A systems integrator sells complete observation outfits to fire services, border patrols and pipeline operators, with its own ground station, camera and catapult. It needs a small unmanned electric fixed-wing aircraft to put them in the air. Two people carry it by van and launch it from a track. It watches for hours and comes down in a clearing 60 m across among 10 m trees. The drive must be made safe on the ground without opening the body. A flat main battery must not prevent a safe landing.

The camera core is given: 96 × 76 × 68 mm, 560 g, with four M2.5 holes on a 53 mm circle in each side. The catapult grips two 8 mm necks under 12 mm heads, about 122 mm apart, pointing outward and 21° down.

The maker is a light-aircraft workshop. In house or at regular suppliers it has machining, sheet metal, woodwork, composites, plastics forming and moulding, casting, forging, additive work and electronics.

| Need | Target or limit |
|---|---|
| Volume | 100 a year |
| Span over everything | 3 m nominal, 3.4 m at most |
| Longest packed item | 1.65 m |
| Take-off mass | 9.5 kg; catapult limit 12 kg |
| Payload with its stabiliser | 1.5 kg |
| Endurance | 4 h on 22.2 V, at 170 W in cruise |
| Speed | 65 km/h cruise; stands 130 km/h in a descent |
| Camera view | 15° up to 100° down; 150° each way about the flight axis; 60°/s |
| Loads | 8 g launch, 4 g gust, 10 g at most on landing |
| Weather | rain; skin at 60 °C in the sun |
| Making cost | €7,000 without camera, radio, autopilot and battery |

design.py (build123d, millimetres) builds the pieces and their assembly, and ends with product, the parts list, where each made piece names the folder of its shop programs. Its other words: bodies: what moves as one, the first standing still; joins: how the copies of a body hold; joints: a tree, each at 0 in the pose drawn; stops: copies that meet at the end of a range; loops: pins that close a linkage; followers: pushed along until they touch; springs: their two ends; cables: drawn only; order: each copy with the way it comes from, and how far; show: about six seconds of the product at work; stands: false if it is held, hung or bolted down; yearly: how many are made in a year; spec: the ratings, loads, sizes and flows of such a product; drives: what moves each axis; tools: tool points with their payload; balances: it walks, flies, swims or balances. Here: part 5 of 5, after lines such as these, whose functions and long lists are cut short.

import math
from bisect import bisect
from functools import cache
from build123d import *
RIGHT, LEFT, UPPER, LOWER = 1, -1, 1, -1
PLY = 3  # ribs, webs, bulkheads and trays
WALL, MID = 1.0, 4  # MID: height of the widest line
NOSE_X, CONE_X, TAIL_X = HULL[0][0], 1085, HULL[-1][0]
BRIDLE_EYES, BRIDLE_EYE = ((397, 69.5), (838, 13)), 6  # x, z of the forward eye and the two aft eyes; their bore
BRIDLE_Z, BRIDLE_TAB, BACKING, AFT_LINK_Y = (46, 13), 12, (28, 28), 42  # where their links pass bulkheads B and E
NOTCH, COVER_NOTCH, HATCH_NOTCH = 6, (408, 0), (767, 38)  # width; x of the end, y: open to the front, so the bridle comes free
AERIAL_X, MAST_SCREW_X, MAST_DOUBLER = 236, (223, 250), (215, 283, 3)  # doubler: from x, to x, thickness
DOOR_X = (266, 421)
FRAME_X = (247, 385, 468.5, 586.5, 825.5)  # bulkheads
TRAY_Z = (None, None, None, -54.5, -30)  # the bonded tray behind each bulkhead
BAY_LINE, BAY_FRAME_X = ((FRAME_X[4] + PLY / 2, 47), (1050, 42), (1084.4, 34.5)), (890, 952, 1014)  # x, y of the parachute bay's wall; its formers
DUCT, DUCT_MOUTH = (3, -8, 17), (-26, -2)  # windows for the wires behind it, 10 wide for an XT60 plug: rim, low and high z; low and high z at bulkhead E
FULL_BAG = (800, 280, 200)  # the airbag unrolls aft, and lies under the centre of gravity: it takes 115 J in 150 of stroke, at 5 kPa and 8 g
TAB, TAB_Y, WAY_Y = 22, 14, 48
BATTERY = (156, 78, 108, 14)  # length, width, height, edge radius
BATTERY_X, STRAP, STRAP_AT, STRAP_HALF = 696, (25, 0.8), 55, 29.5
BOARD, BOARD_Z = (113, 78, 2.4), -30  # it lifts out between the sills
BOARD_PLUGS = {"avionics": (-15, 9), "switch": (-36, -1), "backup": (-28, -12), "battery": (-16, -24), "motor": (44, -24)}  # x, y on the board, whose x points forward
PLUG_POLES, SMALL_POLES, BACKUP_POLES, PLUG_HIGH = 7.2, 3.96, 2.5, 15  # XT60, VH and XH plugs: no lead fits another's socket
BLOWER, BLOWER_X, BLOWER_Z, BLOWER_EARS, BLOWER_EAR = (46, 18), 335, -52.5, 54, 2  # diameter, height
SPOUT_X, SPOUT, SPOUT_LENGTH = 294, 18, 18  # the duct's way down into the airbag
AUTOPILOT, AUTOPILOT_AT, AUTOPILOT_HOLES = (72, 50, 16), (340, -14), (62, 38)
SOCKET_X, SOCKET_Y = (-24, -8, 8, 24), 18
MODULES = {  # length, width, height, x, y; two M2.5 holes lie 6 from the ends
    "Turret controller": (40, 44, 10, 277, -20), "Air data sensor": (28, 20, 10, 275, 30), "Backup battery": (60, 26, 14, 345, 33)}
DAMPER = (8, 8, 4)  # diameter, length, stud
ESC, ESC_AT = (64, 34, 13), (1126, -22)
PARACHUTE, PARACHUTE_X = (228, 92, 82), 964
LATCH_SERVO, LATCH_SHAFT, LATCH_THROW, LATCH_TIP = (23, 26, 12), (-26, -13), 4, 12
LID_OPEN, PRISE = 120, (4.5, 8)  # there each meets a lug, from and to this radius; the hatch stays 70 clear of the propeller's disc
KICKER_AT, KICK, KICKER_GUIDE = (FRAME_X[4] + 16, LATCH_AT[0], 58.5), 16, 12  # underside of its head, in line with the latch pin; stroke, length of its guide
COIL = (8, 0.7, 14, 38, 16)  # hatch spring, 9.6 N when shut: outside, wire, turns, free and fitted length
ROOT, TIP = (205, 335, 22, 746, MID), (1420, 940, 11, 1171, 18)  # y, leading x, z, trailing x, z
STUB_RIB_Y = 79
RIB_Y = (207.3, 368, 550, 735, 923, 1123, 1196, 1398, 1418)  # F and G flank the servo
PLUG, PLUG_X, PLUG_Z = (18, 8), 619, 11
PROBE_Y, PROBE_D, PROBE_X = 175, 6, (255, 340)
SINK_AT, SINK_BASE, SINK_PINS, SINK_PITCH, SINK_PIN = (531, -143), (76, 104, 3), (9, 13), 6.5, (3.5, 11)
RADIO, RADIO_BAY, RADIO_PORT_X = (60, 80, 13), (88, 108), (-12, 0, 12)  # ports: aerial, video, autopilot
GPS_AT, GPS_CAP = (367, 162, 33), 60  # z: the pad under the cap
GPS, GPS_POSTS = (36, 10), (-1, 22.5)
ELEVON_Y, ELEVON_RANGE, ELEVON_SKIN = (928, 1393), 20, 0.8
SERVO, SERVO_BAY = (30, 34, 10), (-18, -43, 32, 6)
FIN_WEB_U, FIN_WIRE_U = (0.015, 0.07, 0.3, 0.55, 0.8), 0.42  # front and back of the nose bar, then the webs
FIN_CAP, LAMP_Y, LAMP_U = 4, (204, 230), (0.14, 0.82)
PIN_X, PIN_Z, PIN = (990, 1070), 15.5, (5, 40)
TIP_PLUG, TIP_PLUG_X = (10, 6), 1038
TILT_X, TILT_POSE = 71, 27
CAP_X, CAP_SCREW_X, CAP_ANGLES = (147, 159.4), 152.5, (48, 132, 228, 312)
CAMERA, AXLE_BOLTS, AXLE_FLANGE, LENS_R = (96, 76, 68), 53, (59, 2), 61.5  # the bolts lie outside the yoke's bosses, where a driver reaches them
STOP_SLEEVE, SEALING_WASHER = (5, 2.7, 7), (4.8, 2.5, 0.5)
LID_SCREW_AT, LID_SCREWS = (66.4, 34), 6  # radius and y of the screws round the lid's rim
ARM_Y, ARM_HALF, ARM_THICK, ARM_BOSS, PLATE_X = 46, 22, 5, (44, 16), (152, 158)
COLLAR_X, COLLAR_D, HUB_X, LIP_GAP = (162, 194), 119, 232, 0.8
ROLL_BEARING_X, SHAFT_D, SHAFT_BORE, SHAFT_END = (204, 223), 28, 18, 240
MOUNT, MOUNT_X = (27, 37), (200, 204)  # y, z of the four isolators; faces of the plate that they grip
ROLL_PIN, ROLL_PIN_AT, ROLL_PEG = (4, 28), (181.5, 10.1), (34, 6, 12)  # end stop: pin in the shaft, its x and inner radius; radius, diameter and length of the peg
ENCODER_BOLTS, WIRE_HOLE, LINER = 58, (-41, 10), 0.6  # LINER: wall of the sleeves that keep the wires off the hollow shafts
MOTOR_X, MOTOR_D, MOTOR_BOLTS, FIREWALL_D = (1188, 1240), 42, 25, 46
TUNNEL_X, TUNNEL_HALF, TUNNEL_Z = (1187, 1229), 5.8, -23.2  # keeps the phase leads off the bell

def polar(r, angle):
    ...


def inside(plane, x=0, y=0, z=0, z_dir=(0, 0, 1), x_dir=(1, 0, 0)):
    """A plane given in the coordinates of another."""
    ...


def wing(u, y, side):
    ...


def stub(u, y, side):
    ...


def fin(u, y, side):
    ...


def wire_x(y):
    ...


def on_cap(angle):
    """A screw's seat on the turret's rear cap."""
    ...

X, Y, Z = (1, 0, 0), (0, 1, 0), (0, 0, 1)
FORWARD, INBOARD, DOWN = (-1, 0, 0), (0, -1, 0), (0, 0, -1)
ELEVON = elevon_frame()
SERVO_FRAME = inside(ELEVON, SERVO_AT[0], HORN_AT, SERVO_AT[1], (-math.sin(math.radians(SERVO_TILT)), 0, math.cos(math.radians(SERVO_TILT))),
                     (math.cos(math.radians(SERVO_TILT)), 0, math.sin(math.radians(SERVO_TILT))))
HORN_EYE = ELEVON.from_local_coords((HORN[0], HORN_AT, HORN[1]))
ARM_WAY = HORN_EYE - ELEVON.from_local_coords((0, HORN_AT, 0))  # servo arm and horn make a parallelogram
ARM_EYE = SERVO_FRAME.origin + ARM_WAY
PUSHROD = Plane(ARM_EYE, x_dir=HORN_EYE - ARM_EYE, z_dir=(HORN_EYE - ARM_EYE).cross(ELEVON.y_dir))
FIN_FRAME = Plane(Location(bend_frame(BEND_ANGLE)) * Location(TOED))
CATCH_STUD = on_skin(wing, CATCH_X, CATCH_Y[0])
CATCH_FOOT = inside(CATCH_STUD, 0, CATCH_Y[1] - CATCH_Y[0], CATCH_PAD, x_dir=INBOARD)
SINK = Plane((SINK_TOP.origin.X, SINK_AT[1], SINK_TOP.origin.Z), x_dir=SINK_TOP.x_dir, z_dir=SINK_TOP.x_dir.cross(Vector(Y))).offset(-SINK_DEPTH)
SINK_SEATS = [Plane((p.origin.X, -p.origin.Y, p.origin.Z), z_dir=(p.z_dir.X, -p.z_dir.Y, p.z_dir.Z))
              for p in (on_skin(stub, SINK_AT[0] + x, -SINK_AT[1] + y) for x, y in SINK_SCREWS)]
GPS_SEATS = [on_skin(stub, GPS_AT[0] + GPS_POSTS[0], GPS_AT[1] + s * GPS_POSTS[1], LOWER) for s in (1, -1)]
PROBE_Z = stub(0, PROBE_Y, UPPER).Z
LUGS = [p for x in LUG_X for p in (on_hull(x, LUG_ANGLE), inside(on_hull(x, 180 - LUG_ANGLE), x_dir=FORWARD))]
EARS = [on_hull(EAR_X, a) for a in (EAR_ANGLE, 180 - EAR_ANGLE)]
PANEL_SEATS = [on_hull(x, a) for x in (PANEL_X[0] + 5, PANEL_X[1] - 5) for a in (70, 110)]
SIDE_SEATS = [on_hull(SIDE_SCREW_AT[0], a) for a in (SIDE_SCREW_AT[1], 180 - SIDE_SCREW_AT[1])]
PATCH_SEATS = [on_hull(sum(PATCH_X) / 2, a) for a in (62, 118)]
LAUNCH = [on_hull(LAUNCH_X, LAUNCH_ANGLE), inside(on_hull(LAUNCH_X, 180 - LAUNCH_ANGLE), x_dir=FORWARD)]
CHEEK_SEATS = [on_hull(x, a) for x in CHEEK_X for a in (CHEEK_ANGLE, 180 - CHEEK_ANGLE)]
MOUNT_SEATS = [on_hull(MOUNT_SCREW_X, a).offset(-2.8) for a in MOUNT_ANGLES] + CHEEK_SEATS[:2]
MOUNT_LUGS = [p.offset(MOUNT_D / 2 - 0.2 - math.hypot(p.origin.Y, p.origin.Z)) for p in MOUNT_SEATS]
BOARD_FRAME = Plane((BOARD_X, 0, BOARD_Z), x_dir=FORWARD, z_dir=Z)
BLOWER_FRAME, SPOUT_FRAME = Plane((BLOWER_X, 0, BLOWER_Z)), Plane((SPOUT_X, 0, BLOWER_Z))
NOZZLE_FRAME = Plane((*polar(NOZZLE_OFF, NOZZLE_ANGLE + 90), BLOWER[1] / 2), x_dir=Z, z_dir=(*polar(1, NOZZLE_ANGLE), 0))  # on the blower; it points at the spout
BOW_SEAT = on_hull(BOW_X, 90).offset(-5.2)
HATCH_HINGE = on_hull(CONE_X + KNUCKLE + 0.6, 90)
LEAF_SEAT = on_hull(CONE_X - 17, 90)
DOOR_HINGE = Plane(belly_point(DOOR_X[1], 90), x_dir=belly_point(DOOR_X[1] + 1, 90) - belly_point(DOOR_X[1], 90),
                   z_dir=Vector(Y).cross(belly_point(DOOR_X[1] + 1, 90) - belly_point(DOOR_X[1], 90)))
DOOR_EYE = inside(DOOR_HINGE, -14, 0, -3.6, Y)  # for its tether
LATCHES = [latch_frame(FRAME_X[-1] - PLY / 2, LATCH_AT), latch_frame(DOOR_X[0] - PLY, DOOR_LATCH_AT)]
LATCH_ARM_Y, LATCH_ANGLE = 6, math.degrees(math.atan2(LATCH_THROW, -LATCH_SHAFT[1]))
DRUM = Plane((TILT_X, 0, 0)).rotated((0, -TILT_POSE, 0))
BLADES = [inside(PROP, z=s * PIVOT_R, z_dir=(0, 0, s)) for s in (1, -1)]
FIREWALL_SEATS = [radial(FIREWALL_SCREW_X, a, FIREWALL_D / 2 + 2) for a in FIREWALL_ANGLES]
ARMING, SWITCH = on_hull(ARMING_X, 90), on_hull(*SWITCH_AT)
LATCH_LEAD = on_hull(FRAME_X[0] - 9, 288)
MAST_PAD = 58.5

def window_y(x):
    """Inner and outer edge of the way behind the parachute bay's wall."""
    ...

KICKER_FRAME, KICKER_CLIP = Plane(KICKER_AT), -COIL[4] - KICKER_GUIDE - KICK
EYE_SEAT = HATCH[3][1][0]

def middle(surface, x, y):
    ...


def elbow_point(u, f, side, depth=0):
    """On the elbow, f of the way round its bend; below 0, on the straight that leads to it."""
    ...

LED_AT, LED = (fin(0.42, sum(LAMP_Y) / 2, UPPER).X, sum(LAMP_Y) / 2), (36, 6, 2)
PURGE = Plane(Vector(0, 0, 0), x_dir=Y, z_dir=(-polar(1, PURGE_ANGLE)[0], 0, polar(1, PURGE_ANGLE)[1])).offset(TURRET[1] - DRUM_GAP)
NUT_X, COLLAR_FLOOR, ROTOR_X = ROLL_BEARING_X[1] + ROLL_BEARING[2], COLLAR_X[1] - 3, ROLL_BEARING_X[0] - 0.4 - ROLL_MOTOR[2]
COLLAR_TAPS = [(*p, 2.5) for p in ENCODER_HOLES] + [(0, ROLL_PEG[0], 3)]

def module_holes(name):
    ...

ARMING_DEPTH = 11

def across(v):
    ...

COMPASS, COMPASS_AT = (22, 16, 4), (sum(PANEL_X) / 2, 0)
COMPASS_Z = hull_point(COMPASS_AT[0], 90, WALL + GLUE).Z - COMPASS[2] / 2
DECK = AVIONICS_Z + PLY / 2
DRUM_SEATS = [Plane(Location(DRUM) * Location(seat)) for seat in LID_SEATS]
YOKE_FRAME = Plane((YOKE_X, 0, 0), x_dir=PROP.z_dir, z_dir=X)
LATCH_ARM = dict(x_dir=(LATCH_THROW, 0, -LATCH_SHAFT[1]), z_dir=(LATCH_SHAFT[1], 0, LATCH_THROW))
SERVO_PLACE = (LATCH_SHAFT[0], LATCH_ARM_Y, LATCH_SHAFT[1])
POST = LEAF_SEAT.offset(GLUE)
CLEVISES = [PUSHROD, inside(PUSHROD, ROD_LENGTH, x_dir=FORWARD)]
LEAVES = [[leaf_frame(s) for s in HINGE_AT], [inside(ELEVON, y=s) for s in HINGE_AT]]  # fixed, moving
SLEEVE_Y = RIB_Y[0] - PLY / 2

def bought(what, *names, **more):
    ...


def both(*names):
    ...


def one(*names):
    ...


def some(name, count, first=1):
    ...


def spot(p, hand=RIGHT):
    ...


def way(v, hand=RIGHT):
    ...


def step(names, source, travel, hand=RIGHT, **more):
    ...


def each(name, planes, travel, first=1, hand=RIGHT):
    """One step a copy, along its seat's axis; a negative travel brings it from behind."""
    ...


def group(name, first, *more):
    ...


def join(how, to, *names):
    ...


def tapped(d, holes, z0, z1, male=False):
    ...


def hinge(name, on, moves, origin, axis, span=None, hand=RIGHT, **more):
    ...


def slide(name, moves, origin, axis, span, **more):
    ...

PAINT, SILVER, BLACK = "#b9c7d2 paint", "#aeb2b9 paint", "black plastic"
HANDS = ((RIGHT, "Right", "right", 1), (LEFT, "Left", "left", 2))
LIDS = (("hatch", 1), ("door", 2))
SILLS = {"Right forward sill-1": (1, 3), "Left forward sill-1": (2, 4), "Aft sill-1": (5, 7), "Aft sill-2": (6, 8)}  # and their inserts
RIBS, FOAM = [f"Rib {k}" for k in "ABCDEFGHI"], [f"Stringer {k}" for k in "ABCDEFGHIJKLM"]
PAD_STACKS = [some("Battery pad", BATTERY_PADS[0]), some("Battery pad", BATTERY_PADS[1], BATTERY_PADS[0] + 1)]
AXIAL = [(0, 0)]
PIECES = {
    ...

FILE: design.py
    **bought("air data sensor, 5 V", "Air data sensor", finish=BLACK, grams=10, threads=tapped(2.5, module_holes("Air data sensor"), 0, 5)),
    **bought("lithium iron phosphate backup battery 6.6 V 0.7 Ah with charger, protection and thermistor", "Backup battery", finish="blue plastic", grams=45, threads=tapped(2.5, module_holes("Backup battery"), 0, 5)),
    **bought("lithium-ion battery 6S 22.2 V 32 Ah with protection and thermistor", "Battery", finish="blue plastic", grams=2950),
    **bought("three-axis compass module, 5 V", "Compass", finish="green plastic", grams=3),
    **bought("satellite receiver with patch aerial, 5 V", "Satellite receiver", finish=BLACK, grams=30),
    **bought("video and command radio with video encoder, 12 V 12 W", "Radio", finish="aluminium", grams=110),
    **bought("sleeve dipole aerial 6 x 90, 50 ohm", "Aerial", finish=BLACK, grams=8),
    **bought("pitot probe 6 x 85", "Pitot probe", finish="#202022 plastic", grams=4), **bought("static pressure probe 6 x 85", "Static probe", finish="#202022 plastic", grams=4),
    **bought("LED position light strip, 6.5 V 0.5 W", "Position light", finish="#4a4530 plastic", grams=1),
    **bought("arming plug and socket with sprung contacts, 60 A", "Arming socket", "Arming plug", finish="light grey plastic", grams=6),
    **bought("sealed latching two-pole push switch, 28 V 5 A", "Main switch", finish=BLACK, grams=5, threads=tapped(6, AXIAL, -WALL, 4.5, True)),
    **bought("keyed blind-mate socket, 6 way, 5 A", "Root socket", finish=BLACK, grams=3), **bought("keyed blind-mate plug, 6 way, 5 A", "Root plug", finish=BLACK, grams=3),
    **bought("keyed blind-mate socket, 2 way, 2 A", "Tip socket", finish=BLACK, grams=1), **bought("keyed blind-mate plug, 2 way, 2 A", "Tip plug", finish=BLACK, grams=1),
    # recovery
    **bought("radial blower 6.5 V 10 W", "Blower", finish=BLACK, grams=45),
    **bought("packed parachute 6 m2 in its bag, with sprung pilot chute", "Parachute", material="fabric", finish="orange fabric", grams=480),
    **bought("packed landing airbag, {} x {} x {} when full, with non-return flap and burst vents".format(*FULL_BAG), "Airbag", material="fabric", finish="grey fabric", grams=140),
    **bought("hook-and-loop strap 25", "Battery strap", material="fabric", finish="black fabric", grams=8),
}
PIECES["Winglet catch"]["flexible"] = True
PIECES["Collar"]["threads"] = [t for x, y, d in COLLAR_TAPS for t in tapped(d, [(x, y)], COLLAR_FLOOR, COLLAR_X[1])]
PIECES["Roll shaft"]["threads"] = tapped(24, AXIAL, NUT_X + 1.5, SHAFT_END, True)

BODIES = {
    "airframe": one("Lower shell"),
    "turret": one("Roll shaft", "Roll liner", "Roll stop pin", "Inner spacer", "Lock nut", "Roll rotor", "Roll encoder ring", "Yoke plate", "Tilt stator", "Tilt encoder", "Turret cap", "Turret housing")
    + [c for name, count in (("Roll bearing inner", 2), ("Flange screw", 4), ("Yoke arm", 2), ("Arm screw", 4), ("Arm dowel", 4), ("Tilt bearing outer", 2), ("Cap screw", 4), ("Housing insert", 4), ("Housing screw", 4))
       for c in some(name, count)],
    "camera": one("Drum", "Drum lid", "Drum seal", "Camera", "Inertial sensor", "Window", "Purge valve", "Tilt rotor", "Tilt encoder ring", "Tilt liner", "Axle plug")
    + [c for name, count in (("Lid screw", LID_SCREWS), ("Tilt axle", 2), ("Sealing washer", 10), ("Axle screw", 6), ("Tilt stop", 2), ("Tilt stop screw", 2), ("Tilt bearing inner", 2)) for c in some(name, count)],
    "propeller": one("Motor rotor", "Propeller yoke", "Set screw", "Spinner") + some("Pivot screw", 2) + some("Pivot nut", 2),
    "upper blade": ["Blade-1"], "lower blade": ["Blade-2"],
    "hatch": one("Parachute hatch", "Hatch leaf", "Hatch eye", "Hatch bow", "Hatch screw", "Hatch post", "Post screw") + some("Hatch insert", 2),
    "kicker": one("Kicker", "Kicker clip"), "arming plug": one("Arming plug"),
    "door": one("Belly door"),
}
ROLL_END = round(180 - math.degrees(math.asin((ROLL_PIN[0] + ROLL_PEG[1]) / 2 / ROLL_PEG[0])), 1)  # the stops lie just past the working ranges: 170 each way; 20 up to 110 down
TILT_PAST = round(math.degrees(math.acos((2 * ARM_HALF + STOP_SLEEVE[0]) / AXLE_BOLTS)), 1)
TILT_ENDS = [-TILT_PAST - TILT_POSE, 90 + TILT_PAST - TILT_POSE]
JOINTS = [
    hinge("roll", "airframe", "turret", (COLLAR_X[0], 0, 0), X, [-ROLL_END, ROLL_END]),
    hinge("tilt", "turret", "camera", DRUM.origin, INBOARD, TILT_ENDS),
    hinge("propeller", "airframe", "propeller", YOKE_FRAME.origin, FORWARD),  # clockwise, seen from behind
    *(hinge(f"{name} fold", "propeller", f"{name} blade", p.origin, p.y_dir, [0, 90], holds_by="load") for name, p in zip(("upper", "lower"), BLADES)),  # spin opens, wind folds
    hinge("hatch", "airframe", "hatch", HATCH_HINGE.origin, Y, [0, LID_OPEN], after={"hatch latch": 2 * LATCH_ANGLE}, holds_by=["Latch pin-1", "Hatch eye-1"]),
    slide("kicker", "kicker", KICKER_AT, Z, [-1, KICK]),
    slide("arming", "arming plug", ARMING.origin, ARMING.z_dir, [0, ARMING_DEPTH + 4], comes_out=True, holds_by=one("Arming plug", "Arming socket")),
    hinge("door", "airframe", "door", DOOR_HINGE.origin, INBOARD, [0, LID_OPEN], after={"door latch": 2 * LATCH_ANGLE}, holds_by="load"),  # latched shut; freed, it hangs and the airbag pushes it aft
]
LOOPS = []
DRIVES = [
    {"joint": "roll", "by": one("Roll stator", "Roll rotor"), "rated": 0.15, "peak": 0.4, "speed": 90},
    {"joint": "tilt", "by": one("Tilt stator", "Tilt rotor"), "rated": 0.08, "peak": 0.2, "speed": 90},
    {"joint": "propeller", "by": one("Motor stator", "Motor rotor"), "rated": 0.8, "peak": 1.2, "speed": 8000 * 6},
]
JOINS = [
    *join("glue", "Lower shell-1", *one("Upper shell", "Nose frame", "Tail cone", "Belly tail", "Floor frame", "Battery tray", *both("nose strip", "bay wall")),
          *one(*(f"Bulkhead {k}" for k in "ABCDE")), *some("Fairing end rib", 2), *some("Fairing inner rib", 2), *some("Launch pad", 2)),
    *join("glue", "Upper shell-1", *one("Nose frame", "Tail cone", "Receiver seat", "Sink frame", *both("forward sill", "nose strip", "bay wall"), *(f"Bulkhead {k}" for k in "DE")),
          *some("Aft sill", 2), *some("Fairing end rib", 2), *some("Fairing inner rib", 2)),
    *join("glue", "Bulkhead B-1", *one(*both("forward sill"))), *join("glue", "Bulkhead C-1", *one(*both("forward sill"))), *join("glue", "Bulkhead D-1", *some("Aft sill", 2)),
    *(j for wall in one(*both("bay wall")) for j in join("glue", wall, *one("Bulkhead E", "Parachute floor"))), *join("glue", "Floor frame-1", *one("Bulkhead A", "Bulkhead B")),
    *([f"Tray ledge-{k}", f"Bulkhead {letter}-1", "glue"] for k, letter in enumerate("ABCD", 1)),
    *(j for k in range(1, 5) for j in join("press", f"Tray ledge-{k}", *some("Ledge insert", 2, 2 * k - 1))),
    *join("glue", "Backing plate-1", *one("Bulkhead B", "Forward link")), *(j for k in (1, 2) for j in join("glue", f"Backing plate-{k + 1}", "Bulkhead E-1", f"Aft link-{k}")),
    ["Forward link-1", "Front centre sleeve-1", "glue"], *join("glue", "Rear centre sleeve-1", *some("Aft link", 2)),
    *(j for rail in some("Launch pad", 2) for j in join("glue", rail, *one("Bulkhead C", "Bulkhead D"))),
    *join("solder", "Power board-1", *some("Fuse terminal", 2)), ["Blower duct-1", "Blower-1", "glue"], ["Cover bow-1", "Middle cover-1", "glue"],
    *join("glue", "Battery tray-1", *one("Bulkhead D", "Bulkhead E")), *join("glue", "Parachute floor-1", *one("Bulkhead E", "Tail cone")),
    *(j for sleeve in one("Front centre sleeve", "Rear centre sleeve") for j in join("glue", sleeve, *some("Fairing end rib", 2), *some("Fairing inner rib", 2))),
    *(j for rail, numbers in SILLS.items() for j in join("press", rail, *(f"Cover insert-{k}" for k in numbers))),
    *join("press", "Nose frame-1", *some("Cover insert", 2, 9)), *join("press", "Turret mount-1", *some("Mount insert", 4)), *join("press", "Floor frame-1", *some("Cheek insert", 2)),
    *join("press", "Airbag plate-1", *some("Airbag insert", 4)), ["Airbag-1", "Airbag plate-1", "glue"],
    ["Kicker guide-1", "Bulkhead E-1", "glue"], ["Pitot probe-1", "Right nose strip-1", "glue"], ["Static probe-1", "Left nose strip-1", "glue"],
    *join("glue", "Mast-1", "Aerial-1"), *join("glue", "Tail cone-1", *one("Arming socket", "Hatch pin")), *join("glue", "Belly tail-1", "Door pin-1"),
    # these stick on adhesive pads, and peel off to be changed
    ["Compass-1", "Compass panel-1", "glue"], ["Satellite receiver-1", "Receiver cap-1", "glue"], ["Motor controller-1", "Tail cone-1", "glue"],
    ["Inertial sensor-1", "Camera-1", "glue"], ["Nose seal-1", "Turret mount-1", "glue"], ["Sink gasket-1", "Heat sink-1", "glue"],
    *([pad, under_it, "glue"] for stack, wall in zip(PAD_STACKS, one("Bulkhead D", "Bulkhead E")) for pad, under_it in zip(stack, [wall, *stack])),
    ["Spinner-1", "Motor rotor-1", "glue"],  # removable thread-locking compound: the shaft turns the way that loosens a right-hand nut
    *(j for strap in some("Battery strap", 2) for j in join("tie", strap, *one("Battery", "Battery tray"))),  # each closes on itself by hook and loop
    *join("rests", "Parachute floor-1", "Parachute-1"),
    *join("glue", "Parachute hatch-1", *one("Hatch leaf", "Hatch eye", "Hatch bow")), ["Hatch insert-1", "Hatch leaf-1", "press"], ["Hatch insert-2", "Hatch eye-1", "press"],
    *join("glue", "Collar-1", "Roll stator-1", "Wire bush-3", *some("Roll bearing outer", 2)), *join("press", "Collar-1", *some("Collar nut", 4)),
    *join("glue", "Roll shaft-1", *one("Roll rotor", "Roll encoder ring", "Roll liner")), ["Roll stop pin-1", "Roll shaft-1", "press"], *join("press", "Yoke plate-1", *some("Arm dowel", 4)),
    ["Tilt stator-1", "Yoke arm-1", "glue"], ["Tilt encoder-1", "Yoke arm-2", "glue"], ["Tilt rotor-1", "Tilt axle-1", "glue"], *join("glue", "Tilt axle-2", *one("Tilt encoder ring", "Tilt liner")),
    *join("press", "Turret housing-1", *some("Housing insert", 4)), *join("glue", "Drum-1", *one("Window", "Purge valve"), "Tilt axle-2"), ["Tilt axle-1", "Drum lid-1", "glue"],
    ["Axle plug-1", "Tilt axle-1", "press"],
]
LATCH_STEPS, WING_STEPS = {}, []

for (lid, k), frame in zip(LIDS, LATCHES):
    BODIES |= {f"{lid} latch arm": [f"Latch servo arm-{k}"], f"{lid} latch pin": [f"Latch pin-{k}"]}
    JOINTS += [hinge(f"{lid} latch", "airframe", f"{lid} latch arm", frame.from_local_coords(SERVO_PLACE), INBOARD, [0, 2 * LATCH_ANGLE]),
               slide(f"{lid} pin", f"{lid} latch pin", frame.origin, FORWARD, [0, 2 * LATCH_THROW])]
    LOOPS += [{"between": [f"{lid} latch arm", f"{lid} latch pin"], "type": "slot", "at": spot(frame.from_local_coords((LATCH_SHAFT[0] + LATCH_THROW, LATCH_ARM_Y, 0))), "axis": Y,
               "along": way(Vector(LATCH_ARM["x_dir"]).normalized())}]
    DRIVES += [{"joint": f"{lid} latch", "by": [f"Latch servo-{k}", f"Latch servo arm-{k}"], "rated": 0.2, "peak": 0.4, "speed": 400}]
    LATCH_STEPS[lid] = [step(f"Latch pin-{k}", FORWARD, 30), {"put": [f"Latch servo-{k}", f"Latch servo arm-{k}"], "path": [[0, 5.5, 0], [0, 0, 40]]},
                        step(some("Latch servo screw", 2, 2 * k - 1), Z, 30)]

for hand, side, body, k in HANDS:
    mine = lambda *names: [f"{name}-{k}" for name in names]
    several = lambda name, count: some(name, count, count * (k - 1) + 1)
    own = lambda *names: [f"{side} {name}-1" for name in names]
    move = lambda names, source, travel: step(names, source, travel, hand)
    (lower, upper, elbow_copy, cuff_copy), caps, ribs, foam = own("lower skin", "upper skin", "elbow", "cuff"), several("Spar cap", 2), mine(*RIBS), mine(*FOAM)
    frames, fin_up = mine("Elevon web", "Elevon inner rib", "Elevon outer rib", "Horn"), FIN_FRAME.z_dir * hand
    fixed, moving, pegs, clevises, jam_nuts = several("Hinge fixed leaf", 3), several("Hinge moving leaf", 3), several("Hinge peg", 6), several("Clevis", 2), several("Jam nut", 2)
    BODIES |= {f"{body} elevon": mine("Elevon top", "Elevon bottom") + frames + moving + pegs[3:],
               f"{body} servo arm": mine("Wing servo arm"), f"{body} pushrod": mine("Pushrod") + clevises + jam_nuts + several("Clevis screw", 2) + several("Clevis nut", 2)}
    JOINTS += [hinge(f"{body} elevon", "airframe", f"{body} elevon", ELEVON.origin, ELEVON.y_dir, [-ELEVON_RANGE, ELEVON_RANGE], hand),
               hinge(f"{body} servo", "airframe", f"{body} servo arm", SERVO_FRAME.origin, ELEVON.y_dir, [-ELEVON_RANGE, ELEVON_RANGE], hand),
               hinge(f"{body} pushrod", f"{body} servo arm", f"{body} pushrod", ARM_EYE, ELEVON.y_dir, None, hand)]
    LOOPS += [{"between": [f"{body} pushrod", f"{body} elevon"], "at": spot(HORN_EYE, hand), "axis": way(ELEVON.y_dir, hand)}]
    DRIVES += [{"joint": f"{body} servo", "by": mine("Wing servo", "Wing servo arm"), "rated": 0.8, "peak": 1.1, "speed": 300}]
    JOINS += [
        *join("glue", f"Fairing end rib-{k}", *mine("Lock dowel", "Root socket")),
        *join("glue", lower, upper, cuff_copy, caps[0], *ribs, *foam, *mine("Rear web"), *own("lock block", "catch block")),
        *join("glue", upper, cuff_copy, caps[1], *ribs, *foam, *mine("Rear web"), *own("lock block", "catch block", "servo seat"), *fixed),
        *join("glue", *own("servo seat"), lower, *ribs[5:7]), *join("glue", ribs[-2], *caps, *mine("Rear web")),
        *join("glue", f"Spar web-{k}", *caps, *ribs[1:]), *join("glue", *own("lock block"), ribs[0], *mine("Spar web", "Front wing sleeve")), [f"Wire bush-{k}", ribs[1], "glue"],
        *(j for rib_copy in ribs[:2] for j in join("glue", rib_copy, *mine("Front wing sleeve", "Rear wing sleeve"))),
        [f"Root plug-{k}", ribs[0], "glue"], [f"Tip socket-{k}", ribs[-1], "glue"],
        *join("glue", f"Elevon top-{k}", *mine("Elevon bottom"), *frames, *moving), *join("glue", f"Elevon bottom-{k}", *frames),
        *join("glue", f"Rear web-{k}", *fixed), *join("glue", frames[0], *moving), *([pin, leaf, "glue"] for pin, leaf in zip(pegs, fixed + moving)),
        *join("glue", elbow_copy, *several("Winglet pin", 2), *mine("Tip plug", "Fin skin A", "Fin skin B")),
        *join("glue", f"Fin skin A-{k}", *mine("Fin skin B", "Fin frame", "Fin cap", "Lamp lens")), *join("glue", f"Fin skin B-{k}", *mine("Fin frame", "Fin cap", "Lamp lens")),
        *join("glue", f"Lamp lens-{k}", *mine("Position light")),
        *([insert_copy, to, "press"] for insert_copy, to in zip(several("Catch insert", 2), own("catch block", "elbow"))), [f"Winglet catch-{k}", f"Catch stud-{k}", "snap"],
        [f"Tilt bearing outer-{k}", f"Yoke arm-{k}", "glue"], [f"Tilt bearing inner-{k}", f"Tilt axle-{k}", "press"]]
    WING_STEPS += [
        group(f"{body} catch block", own("catch block"), *each("Catch insert", [CATCH_STUD], 10, 2 * k - 1, hand)),
        group(f"{body} upper skin", upper, move(own("servo seat"), DOWN, 40)),
        group(f"{body} elevon", mine("Elevon bottom"), move(mine("Horn"), ELEVON.z_dir, 40), move(frames[0], ELEVON.z_dir, 30), move(frames[1:3], ELEVON.z_dir, 30),
              *(move(list(leaves), ELEVON.z_dir, 20) for leaves in zip(moving, fixed)), *each("Hinge peg", LEAVES[0] + LEAVES[1], 10, 6 * k - 5, hand), move(mine("Elevon top"), ELEVON.z_dir, 20)),
        group(f"{body} pushrod", mine("Pushrod"), *(move(name, -end.x_dir, 15) for names in (jam_nuts, clevises) for name, end in zip(names, CLEVISES))),
        group(f"{body} lens", mine("Lamp lens"), move(mine("Position light"), -FIN_FRAME.y_dir, 30)),
        group(f"{body} winglet", elbow_copy, move(several("Winglet pin", 2), INBOARD, 20), move(mine("Tip plug"), INBOARD, 15), *each("Catch insert", [CATCH_FOOT], 10, 2 * k, hand),
              move(mine("Winglet catch"), CATCH_FOOT.z_dir, 10), move(mine("Catch screw"), CATCH_FOOT.z_dir, 10),
              move(mine("Fin skin B"), -fin_up, 15), move(mine("Fin frame", "Fin cap"), fin_up, 15), move(f"@{body} lens", fin_up, 15), move(mine("Fin skin A"), fin_up, 15)),
        group(f"{body} wing", lower, move([cuff_copy, caps[0]], Z, 50), move(mine("Spar web", "Rear web") + foam, Z, 50), move(ribs[:-1], Z, 50), move(ribs[-1], Y, 10), move(mine("Wire bush"), Y, 10),
              move(own("lock block"), Z, 50), move(caps[1], Z, 30),
              move(mine("Front wing sleeve", "Rear wing sleeve"), INBOARD, 180), move(mine("Root plug"), INBOARD, 20), move(mine("Tip socket"), Y, 20),
              move(f"@{body} catch block", Z, 40), move(f"@{body} elevon", ELEVON.z_dir, 50), move(f"@{body} upper skin", Z, 50), move(mine("Catch stud"), CATCH_STUD.z_dir, 10),
              move(mine("Wing servo", "Wing servo arm"), -SERVO_FRAME.z_dir, 40), move(own("servo cover"), -SERVO_FRAME.z_dir, 30), move(several("Servo screw", 2), -SERVO_FRAME.z_dir, 20),
              move(f"@{body} pushrod", ARM_WAY.normalized(), 15), move(several("Clevis screw", 2), PUSHROD.y_dir, 12), move(several("Clevis nut", 2), -PUSHROD.y_dir, 8)),
        move(f"@{body} wing", Y, 180), move(mine("Wing lock screw"), Z, 30),
        move(f"@{body} winglet", Y, 40)]

ORDER = [
    {"put": one("Lower shell")}, *each("Launch pad", LAUNCH, -20), *each("Launch lug", LAUNCH, 20), *each("Lug washer", LAUNCH, -15), *each("Lug nut", LAUNCH, -15),
    step("Main switch-1", -SWITCH.z_dir, 20), step("Switch nut-1", SWITCH.z_dir, 10),
    group("floor", "Floor frame-1", *each("Cheek insert", CHEEK_SEATS[2:], 10)), step("@floor", Z, 130),
    *(group(f"ledge {k}", f"Tray ledge-{k}", step(some("Ledge insert", 2, 2 * k - 1), Z, 10)) for k in range(1, 5)),
    group("first bulkhead", "Bulkhead A-1", step("@ledge 1", X, 10)), step("@first bulkhead", Z, 80),
    group("bridle bulkhead", "Bulkhead B-1", step("@ledge 2", FORWARD, 10), step("Backing plate-1", X, 10), step("Forward link-1", X, 15)), step("@bridle bulkhead", Z, 120),
    group("airbag", "Airbag plate-1", step(some("Airbag insert", 4), DOWN, 10), step("Airbag-1", DOWN, 20)), step("@airbag", DOWN, 30), step(some("Airbag screw", 4), Z, 20),
    group("blower", "Blower-1", step("Blower duct-1", NOZZLE_FRAME.z_dir, 10)), step("@blower", Z, 40), step(some("Blower screw", 2), Z, 25),
    group("autopilot", "Autopilot-1", step(some("Autopilot damper", 4), DOWN, 10)),
    group("avionics", "Avionics tray-1", step(one(*MODULES), Z, 20), step(some("Module screw", 6), DOWN, 10),
          step("@autopilot", Z, 20), step(some("Damper screw", 4), DOWN, 10)),
    step("@avionics", Z, 120), step(some("Tray screw", 4), Z, 15),
    group("board bulkhead", "Bulkhead C-1", step("@ledge 3", X, 10)), step("@board bulkhead", Z, 120),
    group("latch bulkhead", "Bulkhead E-1", step("Latch bracket-1", FORWARD, 20), step(some("Bracket screw", 2), X, 15), *LATCH_STEPS["hatch"],
          step(some("Backing plate", 2, 2), FORWARD, 10), step(some("Aft link", 2), FORWARD, 30),
          step("Kicker guide-1", X, 10), step("Hatch spring-1", Z, 20), step("Kicker-1", Z, 60), step("Kicker clip-1", X, 10)),
    group("motor", one("Motor stator", "Motor rotor"), step("Firewall-1", X, 45), step(some("Motor screw", 4), X, 15)),
    group("tail", "Tail cone-1", step("Motor controller-1", FORWARD, 90), step("@motor", X, 70), *each("Firewall screw", FIREWALL_SEATS, 10), step(one("Arming socket", "Arming plug"), ARMING.z_dir, 20)),
    group("bays", "Battery tray-1", step("Bulkhead D-1", FORWARD, 10), step("@ledge 4", FORWARD, 10), step("@latch bulkhead", X, 250),
          step("Parachute floor-1", X, 10), step("@tail", X, 20), step("Right bay wall-1", Y, 20), step("Left bay wall-1", INBOARD, 20)),
    step("@bays", Z, 120),
    step(some("Fairing end rib", 2) + some("Fairing inner rib", 2) + one(*both("nose strip")), Z, 50),
    step(one("Front centre sleeve", "Rear centre sleeve"), Y, 420),
    *(step(f"{name}-{k}", source, 30, hand) for hand, _, _, k in HANDS for name, source in (("Lock dowel", INBOARD), ("Root socket", Y))),
    group("nose", "Nose frame-1", *each("Cover insert", EARS, 10, 9)), step("@nose", Z, 90),
    *(group(f"sill {n}", rail, *(step(f"Cover insert-{k}", LUGS[k - 1].z_dir, 10) for k in numbers)) for n, (rail, numbers) in enumerate(SILLS.items(), 1)),
    group("back", "Upper shell-1", *(step(f"@sill {n}", -seat.z_dir, 15) for n, seat in enumerate(LUGS[2:6], 1)), step("Sink frame-1", -SINK.z_dir, 30), step("Receiver seat-1", DOWN, 30)),
    step("@back", Z, 80), *each("Side screw", SIDE_SEATS, 10), step("Sink panel-1", SINK.z_dir, 20), *each("Frame screw", SINK_SEATS, 10), group("sink", "Heat sink-1", step("Sink gasket-1", SINK.z_dir, 20)),
    *(step(names, -SINK.z_dir, 70) for names in ("@sink", *one("Radio", "Radio cover"), some("Radio screw", 4))), step(one("Pitot probe", "Static probe"), FORWARD, 90),
    group("receiver", "Receiver cap-1", step("Satellite receiver-1", DOWN, 40)), step("@receiver", Z, 50), *each("Receiver screw", GPS_SEATS, 15),
    group("power", "Power board-1", step(some("Fuse terminal", 2), Z, 10)), step("@power", Z, 110), step(some("Board screw", 4), Z, 15), step("Motor fuse-1", Z, 110), step(some("Fuse screw", 2), Z, 15),
    *(step(pad, source, 15) for stack, source in zip(PAD_STACKS, (X, FORWARD)) for pad in stack),
    step("Battery-1", Z, 130), {"put": some("Battery strap", 2), "in_place": "threaded"}, step("Parachute-1", Z, 110),
    group("leaf", "Hatch leaf-1", step("Hatch insert-1", LEAF_SEAT.z_dir, 10)), group("eye", "Hatch eye-1", step("Hatch insert-2", EYE_SEAT.z_dir, 10)),
    # the servo's arm draws the pin to let the eye in; the eye is bonded to the hatch while it sits on its pin, which lines the two up
    step("@eye", Z, 30, aside={name: [-2 * LATCH_THROW, 0, 0] for name in one("Latch pin", "Latch servo arm")}),
    group("hatch", "Parachute hatch-1", step("@leaf", DOWN, 20), step("Hatch bow-1", DOWN, 30), step("Hatch post-1", POST.z_dir, 10), step("Post screw-1", POST.z_dir, 15)),
    group("middle cover", "Middle cover-1", step("Cover bow-1", DOWN, 20), step("Chafe plate-1", Z, 20), *each("Plate screw", PATCH_SEATS, 10), *each("Plate nut", PATCH_SEATS, -10)),
    step("@middle cover", Z, 30), step("@hatch", Z, 40), step("Hatch pin-1", INBOARD, 50), step("Hatch screw-1", EYE_SEAT.z_dir, 10),
    group("mast", "Mast-1", step("Aerial-1", DOWN, 100)), group("compass", "Compass panel-1", step("Compass-1", DOWN, 10)),
    group("forward cover", "Forward cover-1", step("@mast", Z, 20), step(some("Mast screw", 2), DOWN, 15), step("@compass", Z, 20), *each("Panel screw", PANEL_SEATS, 10)),
    # turret
    group("sensors", "Camera-1", step("Inertial sensor-1", DRUM.x_dir, 10)), group("lid", "Drum lid-1", step("Drum seal-1", INBOARD, 15)),
    group("drum", "Drum-1", step("Window-1", -DRUM.x_dir, 10), step("Purge valve-1", inside(DRUM, z_dir=tuple(PURGE.z_dir), x_dir=Y).z_dir, 15), step("@sensors", Y, 90), step("@lid", Y, 20),
          *each("Lid screw", DRUM_SEATS, 10), step("Tilt axle-1", Y, 15), step(some("Sealing washer", 4), Y, 15), step(some("Axle screw", 2) + some("Tilt stop", 2), Y, 15),
          step(some("Sealing washer", 2, 9), Y, 15), step(some("Tilt stop screw", 2), Y, 20),
          step("Tilt axle-2", INBOARD, 15), step(some("Sealing washer", 4, 5), INBOARD, 15), step(some("Axle screw", 4, 3), INBOARD, 15), step("Tilt liner-1", INBOARD, 30)),
    group("head", "@drum", *(step(names, Y, 25, hand) for hand, _, _, k in HANDS for names in (f"Yoke arm-{k}", [f"Tilt bearing outer-{k}", f"Tilt bearing inner-{k}"])),  # each is pressed by its inner ring
          step("Yoke plate-1", X, 15), *(step(some(name, 2, 2 * k - 1), Y, 15, hand) for hand, _, _, k in HANDS for name in ("Arm dowel", "Arm screw")),
          step(one("Tilt stator", "Tilt rotor"), Y, 15), step("Axle plug-1", Y, 10), step(one("Tilt encoder", "Tilt encoder ring"), INBOARD, 15), step("Turret cap-1", X, 20), step(some("Cap screw", 4), X, 10),
          step("Roll shaft-1", X, 10), step(some("Flange screw", 4), X, 15), step("Roll stop pin-1", DOWN, 10), step("Roll encoder ring-1", X, 55), step("Roll rotor-1", X, 55), step("Roll liner-1", X, 90)),
    group("collar", "Collar-1", step(some("Collar nut", 4), FORWARD, 35), step(["Roll bearing outer-2", "Roll bearing inner-2"], FORWARD, 75), step(one("Bearing spacer", "Inner spacer"), FORWARD, 70),
          step(one("Roll bearing outer", "Roll bearing inner"), FORWARD, 55), step("Roll stop-1", FORWARD, 35), step("Roll stop screw-1", FORWARD, 40),
          step("Roll stator-1", FORWARD, 50), step("Roll encoder-1", FORWARD, 35), step(some("Encoder screw", 2), FORWARD, 40), step("Wire bush-3", FORWARD, 40)),
    group("mount", "Turret mount-1", *each("Mount insert", MOUNT_LUGS, 10), step(some("Turret bush", 4) + one("Nose seal"), FORWARD, 20), step(some("Turret bush", 4, 5), X, 15),
          step(some("Bush sleeve", 4), FORWARD, 25)),
    group("turret", "@head", step("@collar", X, 85), step("Lock nut-1", X, 15), step("@mount", X, 50), step(some("Bush washer", 4), X, 30), step(some("Turret bolt", 4), X, 30)),
    step("@turret", FORWARD, 50), *each("Mount screw", MOUNT_SEATS[:2], 15),
    group("door latch", "Latch bracket-2", *LATCH_STEPS["door"]),
    group("belly", "Belly nose-1", step("@door latch", Z, 60), step(some("Bracket screw", 2, 3), X, 15), step("Belly door-1", X, 20),
          step("Belly tail-1", DOOR_HINGE.x_dir, 20), step("Door pin-1", -DOOR_HINGE.y_dir, 60)),
    step("@belly", DOWN, 70), *each("Nose screw", CHEEK_SEATS[:2], 15), *each("Cheek screw", CHEEK_SEATS[2:], 10),
    step("@forward cover", Z, 30), *each("Cover screw", LUGS + EARS, 10),
    group("housing", "Turret housing-1", *each("Housing insert", map(on_cap, CAP_ANGLES), 10)), step("@housing", FORWARD, 170), *each("Housing screw", map(on_cap, CAP_ANGLES), 10),
    # in the field
    step(one("Front joiner", "Rear joiner"), Y, 600), *WING_STEPS,
    group("propeller", "Propeller yoke-1", *each("Blade", BLADES, 20), *(step(f"Pivot screw-{k}", p.y_dir, 25) for k, p in enumerate(BLADES, 1)),
          *(step(f"Pivot nut-{k}", -p.y_dir, 10) for k, p in enumerate(BLADES, 1))),
    step("@propeller", X, 30), step("Set screw-1", YOKE_FRAME.y_dir, 10), step("Spinner-1", X, 15),
]


def lead(d, finish, *points):
    """A cable through points, which lie on the airframe unless they stand as (body, point)."""
    bodies, spots = zip(*((p[0], Vector(p[1])) if isinstance(p, tuple) and len(p) == 2 else ("airframe", Vector(p)) for p in points))
    runs = [b - a for a, b in zip(spots, spots[1:])]
    ways = [(a / a.length ** 2 + b / b.length ** 2).normalized() for a, b in zip(runs, runs[1:])]
    end = lambda run, other: run * (2 * run.dot(other) / run.length ** 2) - other
    ways = [end(runs[0], ways[0]), *ways, end(runs[-1], ways[-1])]
    return {"d": d, "finish": finish, "through": [[body, spot(p), way(w)] for body, p, w in zip(bodies, spots, ways)]}


def cores(d, colours, *points):
    """Wires that run side by side through the points."""
    route = lead(d, None, *points)["through"]
    sides = [Vector(route[0][2]).cross(Vector(route[1][2])).normalized()]
    for _, _, heading in route[1:]:
        sides.append(Vector(heading).cross(sides[-1]).cross(Vector(heading)).normalized())
    return [{"d": d, "finish": colour, "through": [[body, list(Vector(p) + side * d * (k - (len(colours) - 1) / 2)), heading] for (body, p, heading), side in zip(route, sides)]}
            for k, colour in enumerate(colours)]


def socket(k, hand):
    return AUTOPILOT_AT[0] + SOCKET_X[k], AUTOPILOT_AT[1] + hand * SOCKET_Y, DECK + DAMPER[1] + AUTOPILOT[2] - 2


def port(name, hand):
    _, width, high, x, y = MODULES[name]
    return x, y + hand * (width / 2 - 5), DECK + high - 2


def pole(name, y=0):
    """One pole of a heavy plug on the power board, or the middle of a small one."""
    px, py = BOARD_PLUGS[name]
    return BOARD_FRAME.from_local_coords((px, py + y * PLUG_POLES / 2, BOARD[2] + (PLUG_HIGH if y else 10)))


def aisle(hand, z, *frames):
    """Through the cable ways at the side of these bulkheads."""
    return [(FRAME_X[k], hand * WAY_Y, z) for k in frames]


def duct(hand, rise):
    """Beside the battery, through bulkhead E's notch, and behind the parachute bay's wall into the tail cone."""
    low = sum(DUCT_MOUTH) / 2
    points = [(FRAME_X[3], WAY_Y, low + 2), (BATTERY_X, WAY_Y + 1, low), (FRAME_X[4], 53, low), *((x, sum(window_y(x)) / 2, MID) for x in BAY_FRAME_X), (1060, 46.5, MID), (CONE_X + 1, 41, MID)]
    return [(x, hand * y, z + rise) for x, y, z in points]


def within(surface, x, y, hand=RIGHT):
    return x, hand * y, middle(surface, x, y)


def on_hand(hand, *points):
    return [across(Vector(p)) if hand == LEFT else Vector(p) for p in points]


def wire_way(ribs, shift):
    return [within(wing, wire_x(y) + shift, y) for y in ribs]


def yoke_way(hand, z):
    """Through the roll shaft, along the yoke plate and out through an arm's window."""
    inner = [(215, 3 * hand), (168, 2.5 * hand), (157, 4.5 * hand), (153.5, 13 * hand), (153.2, 32 * hand), (142, 43 * hand), (TILT_X + 48, 48 * hand), (TILT_X + 28, 65 * hand)]
    return [(270, -1, z), (SHAFT_END + 12, 2 * hand, z), *(("turret", (x, y, z)) for x, y in inner)]


def collar_way(y):
    """From the turret controller through the bush in the collar's floor."""
    return [port("Turret controller", LEFT), (270, y - 33, -2), (252, y - 27, -3), (232, y - 16, -29), (MOUNT_X[1] + 8, y, WIRE_HOLE[0]), (COLLAR_FLOOR, y, WIRE_HOLE[0]),
            (COLLAR_FLOOR - 5.5, 2 * y, -33)]


def camera_way(z):
    """On through the left tilt axle."""
    return [*yoke_way(LEFT, z), *(("turret", (TILT_X + x, y, z / 2)) for x, y in ((11, -72), (2.5, -69), (0, -62), (0, -56))), ("camera", (TILT_X, 4 - CAMERA[1] / 2, z / 2))]


RED, DARK, GREY, HOSE, CORD = "red rubber", "black rubber", "grey rubber", "white rubber", "black fabric"
TWIN, THREE = (RED, DARK), (RED, DARK, GREY)
ESC_TOP = ESC_AT[1] + ESC[2] - 1.9
RADIO_PORTS = [SINK.from_local_coords((x, RADIO[1] / 2 - 2, -SINK_BASE[2] - 8)) for x in RADIO_PORT_X]
GIMBAL_PORT = port("Turret controller", RIGHT)
PARACHUTE_FRONT, PARACHUTE_TOP = PARACHUTE_X - PARACHUTE[0] / 2, TRAY_Z[4] + PLY / 2 + PARACHUTE[2]

# Electrics
#   22.2 V, 60 A bolted fuse: battery -> power board -> arming plug in the plus lead (cuts the drive) -> motor controller, 60 A; 36 A at full power, 46 A on a full pack, 50 A peak in the three phases
#     In the tail cone these two leads end in 5.5 bullet plugs, male and female, so controller and arming socket are changed without them
#   22.2 V, 7.5 A fuse of its own, ahead of the motor's: -> first pole of the main switch, 5 A -> three converters (4 A at most), so a fault of the drive leaves these rails live:
#     12 V, 3 A -> autopilot -> radio (1 A), gimbal driver (roll and tilt motors, 0.6 A peak each; both encoders; camera and its gyros, 0.75 A); the backup battery's charger (0.1 A)
#     6.5 V, 5 A -> autopilot's servo outlets -> two wing servos alone (2.5 A each at stall)
#     6.5 V, 3 A, from a converter behind a blocking diode, and through another diode from the backup battery, which passes the second pole of the main switch
#       -> autopilot (0.9 A with its 5 V), position lights (0.15 A), the motor controller's logic and gate drive (0.1 A)
#       For the landing, with or without the main supply: the controller shorts the motor and the blades fold; then the latch servos in turn (0.5 A); then the blower (1.5 A)
#   5 V, 0.5 A, autopilot -> satellite receiver, compass, air data sensor; throttle signal to the motor controller
#   Video: coaxial lead from the camera through both hollow shafts to the radio's encoder; a second one from radio to aerial
CABLES = [
    *(lead(4, colour, (BATTERY_X - BATTERY[0] / 2, y, 30), (FRAME_X[3], y, 30), (x + 18, y, 25), (x + 1, y, 4), (x, y, z)) for s, colour in ((1, RED), (-1, DARK)) for x, y, z in [pole("battery", s)]),
    lead(4, DARK, pole("motor", -1), (488, 30.5, 2), (506, 40, 4), (540, 48, -8), *duct(RIGHT, -2.5), (1099, 29, 4), (1103, 15, 6), (1101, 6, 1), (ESC_AT[0] - 26, 4, ESC_TOP)),
    lead(4, RED, pole("motor", 1), (488, 24, 5), (506, 36, 9), (540, 48, -3.5), *duct(RIGHT, 2.5), (1104, 27, 12), (1119, 9, 23), ARMING.from_local_coords((2.2, 0, -ARMING_DEPTH - 2))),
    lead(4, RED, ARMING.from_local_coords((-2.2, 0, -ARMING_DEPTH - 2)), (1112, -1, 23), (1102, -1, 5), (ESC_AT[0] - 26, -1, ESC_TOP)),
    *(lead(3, DARK, (ESC_AT[0] + 26, y, ESC_TOP), (1160, y, -1), (1171, y, -9), (1177, y, -21), (TUNNEL_X[0], y, -27), (1210, y, -26), (TUNNEL_X[1], y, -25), (MOTOR_X[1] - 4, y, -20.7))
      for y in (-3.4, 0, 3.4)),
    lead(4, GREY, pole("avionics"), (536, -9, -2), (510, -9, 3), (FRAME_X[2], -10, -3), (430, -10, 2), (390, -4, 21), (370, 2, 19), socket(3, RIGHT)),
    *(wire_copy for s in (1, -1) for wire_copy in cores(1.5, (RED, RED), pole("switch") + Vector(s * SMALL_POLES, 0, 0), (556 + 3 * s, 1, 4 + 2 * s), (520, 2, 8 + 2 * s), (FRAME_X[2], 7, 2 * s - 5),
                                                       (444, 18, 2 * s - 7), (429, 31, 2 * s - 14), SWITCH.from_local_coords((0, 1.5 * s, -19)))),
    *cores(1.2, THREE, pole("backup"), (548, 12, 0), (515, 11, 9), (FRAME_X[2], 13, 3), (430, 20, 2), (385, 33, 5), (358, 28, 9), port("Backup battery", LEFT)),
    lead(2, GREY, socket(3, LEFT), (370, -33, 13), (385, -36, 12), (430, -46, -8), *aisle(LEFT, -15, 2), *duct(LEFT, -3), (1097, -28, 0), (1099, -14, -2), (ESC_AT[0] - 26, -9, ESC_TOP)),
    *cores(1, TWIN, socket(3, LEFT), (370, -31, 11), (385, -33, 9), (430, -44, -7), *aisle(LEFT, -12.5, 2), *duct(LEFT, 0), (1097, -27, 3), (1100, -12, 1), (ESC_AT[0] - 26, -6, ESC_TOP)),
    *cores(1, THREE, socket(3, LEFT), (370, -32, 16), (385, -34, 16), (430, -45, -4), *aisle(LEFT, -10, 2), *aisle(LEFT, -7, 3), (BATTERY_X, -49, -8), (770, -47, -6), (787, -33, 2), (786, -10, 22), (785, 6, 37),
           LATCHES[0].from_local_coords((LATCH_SHAFT[0] - 6, 14, -10))),
    *cores(1, THREE, socket(0, RIGHT), (305, 8, 16), (279, 11, 2), (273, 11, -20), (262, 14, -35), (FRAME_X[0], 17, -38), LATCH_LEAD.offset(-12).origin, LATCH_LEAD.origin,
           LATCHES[1].from_local_coords((-25, 31, LATCH_SHAFT[1] + LATCH_SERVO[2] / 2))),
    *cores(1, TWIN, socket(0, RIGHT), (305, 9, 13), (290, 11, 0), (288, 12, -20), (299, 15, -33), BLOWER_FRAME.from_local_coords((*polar(BLOWER[0] / 2, 145), 14))),
    *cores(1.5, THREE, socket(0, LEFT), (303, -33, 15), (283, -36, 6), port("Turret controller", LEFT)),
    lead(2, GREY, socket(0, RIGHT), (303, 11, 19), (280, 22, 6), port("Air data sensor", LEFT)),
    lead(2, GREY, socket(1, RIGHT), (331, 2, 30), (*COMPASS_AT, COMPASS_Z - COMPASS[2] / 2)),
    lead(2.5, GREY, socket(1, RIGHT), (335, 14, 19), (346, 50, 16), within(stub, 356, STUB_RIB_Y), (362, 105, 20), (348, 130, 24), Vector(GPS_AT) + Vector(*polar(GPS[0] / 2, 230), -GPS[1] / 2)),
    lead(3, GREY, socket(1, LEFT), (345, -33, 22), (385, -37, 24), (430, -46, 3), *aisle(LEFT, -2, 2), (520, -50, 3), within(stub, 541, STUB_RIB_Y, LEFT), RADIO_PORTS[2]),
    lead(2.5, DARK, RADIO_PORTS[0], within(stub, 516, STUB_RIB_Y, LEFT), (497, -53, 6), *aisle(LEFT, 3, 2), (430, -42, 7), (385, -22, 25), (300, -6, 34), (247, 0, 42), (AERIAL_X, 0, MAST_PAD - 5), (AERIAL_X, 0, MAST_PAD + 1)),
    # turret; the camera's leads are potted in the tilt liner
    *cores(1, THREE, GIMBAL_PORT, *yoke_way(RIGHT, 0), ("turret", (TILT_X + 20, 69, 0)), ("turret", (TILT_X + 13, ARM_Y + 15, 0))),
    lead(1.5, GREY, GIMBAL_PORT, *yoke_way(LEFT, -2.8), ("turret", (TILT_X + 20, -67, -4)), ("turret", (TILT_X + 15, -ARM_Y - 11, -5))),
    *cores(1.5, TWIN, GIMBAL_PORT, *camera_way(0)),
    lead(1.5, DARK, RADIO_PORTS[1], within(stub, 528, STUB_RIB_Y, LEFT), (508, -49, 8), *aisle(LEFT, 6.5, 2), (430, -39, 9), (385, -15, 26), (320, -10, 27), (290, -3, 12), *camera_way(2.8)),
    *cores(1, TWIN, *(("camera", DRUM.from_local_coords((CAMERA[0] / 2 + x, y, 0))) for x, y in ((1.5, 11), (4, 19), (0, 28)))),
    *cores(1, THREE, *collar_way(1.5), (ROTOR_X, 0, -23.5)), lead(2, GREY, *collar_way(-1.5), (COLLAR_FLOOR - 2, -8, -23)),
    # the hatch's tether, with its slack laid on the parachute's bag; the door's is sewn to the airbag, and its slack is packed with it
    lead(1.5, CORD, ("hatch", BOW_SEAT.origin), (990, 3, 58), (960, 16, 55.5), (890, 18, 55.5), (872, 2, 55.5), (890, -14, 55.5), (930, -14, 56), (950, -14, PARACHUTE_TOP)),
    lead(1.5, CORD, ("door", DOOR_EYE.origin), (408, 7, -71.5), (408, 18, -68), (404, 25, -67), (DOOR_X[1] - 24, 27, -67)),
    # the bridle's three legs meet over the centre of gravity; the forward one lies along the back and enters by the hatch's notch
    lead(4, CORD, (BRIDLE_EYES[0][0] + 6, 0, BRIDLE_EYES[0][1] + 3.6), (422, 2, 79), (520, 8, 86), (620, 8, 79), (684, 15, 72), (725, 31, 67.5), (746, HATCH_NOTCH[1], 64.5),
         (HATCH_NOTCH[0] - 8, HATCH_NOTCH[1], 60), (776, 39, 53), (FRAME_X[4], 39, 51), (PARACHUTE_FRONT, 33, 44)),
    *(lead(3, CORD, (BRIDLE_EYES[1][0], y, BRIDLE_EYES[1][1] + BRIDLE_TAB / 2), (840, y * 0.98, 27), (PARACHUTE_FRONT, y * 0.9, 35)) for y in (AFT_LINK_Y, -AFT_LINK_Y)),
]
for hand, *_ in HANDS:
    root = lambda shift: [(PLUG_X, SLEEVE_Y + 8, PLUG_Z), *wire_way((240, 300), shift)]
    spine = lambda f: (elbow_point(FIN_WIRE_U, f, UPPER) + elbow_point(FIN_WIRE_U, f, LOWER)) / 2
    CABLES += [
        *cores(1.2, THREE, socket(2, hand), (360, hand * 21 - 13, 20), (385, hand * 30 - 5, 20), (430, hand * 45, -1), *aisle(hand, -7, 2),
             *on_hand(hand, (540, 46, 1), (FRAME_X[3], WAY_Y, -1), (612, 53, 0), within(stub, 632, STUB_RIB_Y), within(stub, PLUG_X + 4, 150), (PLUG_X, SLEEVE_Y - 9, PLUG_Z))),
        *cores(1.2, THREE, *on_hand(hand, *root(-2), *wire_way((*RIB_Y[1:5], 1060, 1105, RIB_Y[5]), -1.5), *(SERVO_FRAME.from_local_coords((x, y, 0)) for x, y in ((29, -39), (SERVO[0] - 8, -32))))),
        *cores(0.8, TWIN, *on_hand(hand, *root(2), *wire_way((*RIB_Y[1:6], 1160, RIB_Y[6], 1300, 1375), 2), *(within(wing, x, y) for x, y in ((1082, 1387), (1070, 1391), (1047, 1391.5))),
                                 (TIP_PLUG_X, RIB_Y[-2], PIN_Z), (TIP_PLUG_X, TIP[0] - 8.5, PIN_Z))),
        *cores(0.8, TWIN, *on_hand(hand, (TIP_PLUG_X, TIP[0] + 8, PIN_Z), *map(spine, (0.25, 0.5, 0.75, 1)),
                                 *(FIN_FRAME.from_local_coords((fin(FIN_WIRE_U, y, UPPER).X, y, 0)) for y in (16, 100, LAMP_Y[0] - 6)), FIN_FRAME.from_local_coords((LED_AT[0] - 8, LED_AT[1] - LED[1] / 2, 0)))),
        # total pressure from the right probe, static pressure from the left
        lead(3, HOSE, *on_hand(hand, (PROBE_X[1], PROBE_Y, PROBE_Z), (362, PROBE_Y - 3, PROBE_Z - 2), within(stub, 388, 150), within(stub, 390, 110), within(stub, 368, STUB_RIB_Y), (335, 48, 24)),
             (295, 22 + 8 * hand, 22), (277 + 2 * hand, 34, 4), Vector(port("Air data sensor", RIGHT)) + Vector(2 * hand, 0, 0))]

product = {
    "name": "Flying-wing observation aircraft",
    "yearly": 100,
    "pieces": PIECES, "bodies": BODIES, "joins": JOINS, "joints": JOINTS, "loops": LOOPS, "drives": DRIVES, "order": ORDER, "cables": CABLES,
    "stops": [*({"joint": f"{name} fold", "at": angle, "between": [f"Blade-{k}", "Propeller yoke-1"]} for k, name in enumerate(("upper", "lower"), 1) for angle in (0, 90)),
              {"joint": "door", "at": LID_OPEN, "between": one("Belly door", "Belly tail")},
              {"joint": "hatch", "at": LID_OPEN, "between": one("Parachute hatch", "Tail cone")},
              {"joint": "kicker", "at": -1, "between": one("Kicker", "Kicker guide")}, {"joint": "kicker", "at": KICK, "between": one("Kicker clip", "Kicker guide")},
              *({"joint": "roll", "at": s * ROLL_END, "between": one("Roll stop pin", "Roll stop")} for s in (1, -1)),
              *({"joint": "tilt", "at": angle, "between": [f"Tilt stop-{k}", "Yoke arm-1"]} for k, angle in zip((2, 1), TILT_ENDS))],
    "followers": [{"joint": "kicker", "between": one("Kicker", "Hatch eye"), "toward": 1}],
    "springs": [{"copy": "Hatch spring-1", "from": ["airframe", spot(KICKER_FRAME.offset(-COIL[4]).origin)], "to": ["kicker", spot(KICKER_AT)]}],
    "tools": [{"on": "Turret mount-1", "at": spot(DRUM.origin), "payload_kg": 1.5}],  # the payload is the turret itself
    "balances": True, "stands": False,
    "show": [
        {"move": {"propeller": 720, "right servo": ELEVON_RANGE, "left servo": -ELEVON_RANGE, "tilt": 50}, "seconds": 1.2, "steady": True},
        {"move": {"propeller": 1800, "right servo": -ELEVON_RANGE, "left servo": ELEVON_RANGE, "roll": 100, "tilt": 20}, "seconds": 1.5, "steady": True},
        {"move": {"propeller": 2880, "right servo": -12, "left servo": -12, "roll": -100, "tilt": -35}, "seconds": 1.8, "steady": True},
        {"move": {"propeller": 3240, "right servo": 0, "left servo": 0, "roll": 0, "tilt": 0}, "seconds": 1},
        {"move": {"upper fold": 90, "lower fold": 90, "hatch latch": 2 * LATCH_ANGLE, "door latch": 2 * LATCH_ANGLE}, "seconds": 0.6},
        {"move": {"hatch": LID_OPEN, "door": LID_OPEN}, "seconds": 0.9}],
    "spec": {"size": [None, 3000, None], "grams": 9500, "volts": 22.2, "watts": 170, "run_hours": 4,  # watts: in cruise
             "flows": [{"of": "air", "bar": 0.01, "in": spot((BLOWER_X, 0, BLOWER_Z + BLOWER[1] - 2)), "out": spot((SPOUT_X, 0, BLOWER_Z - SPOUT_LENGTH + 2)), "bore": 8}]},
}
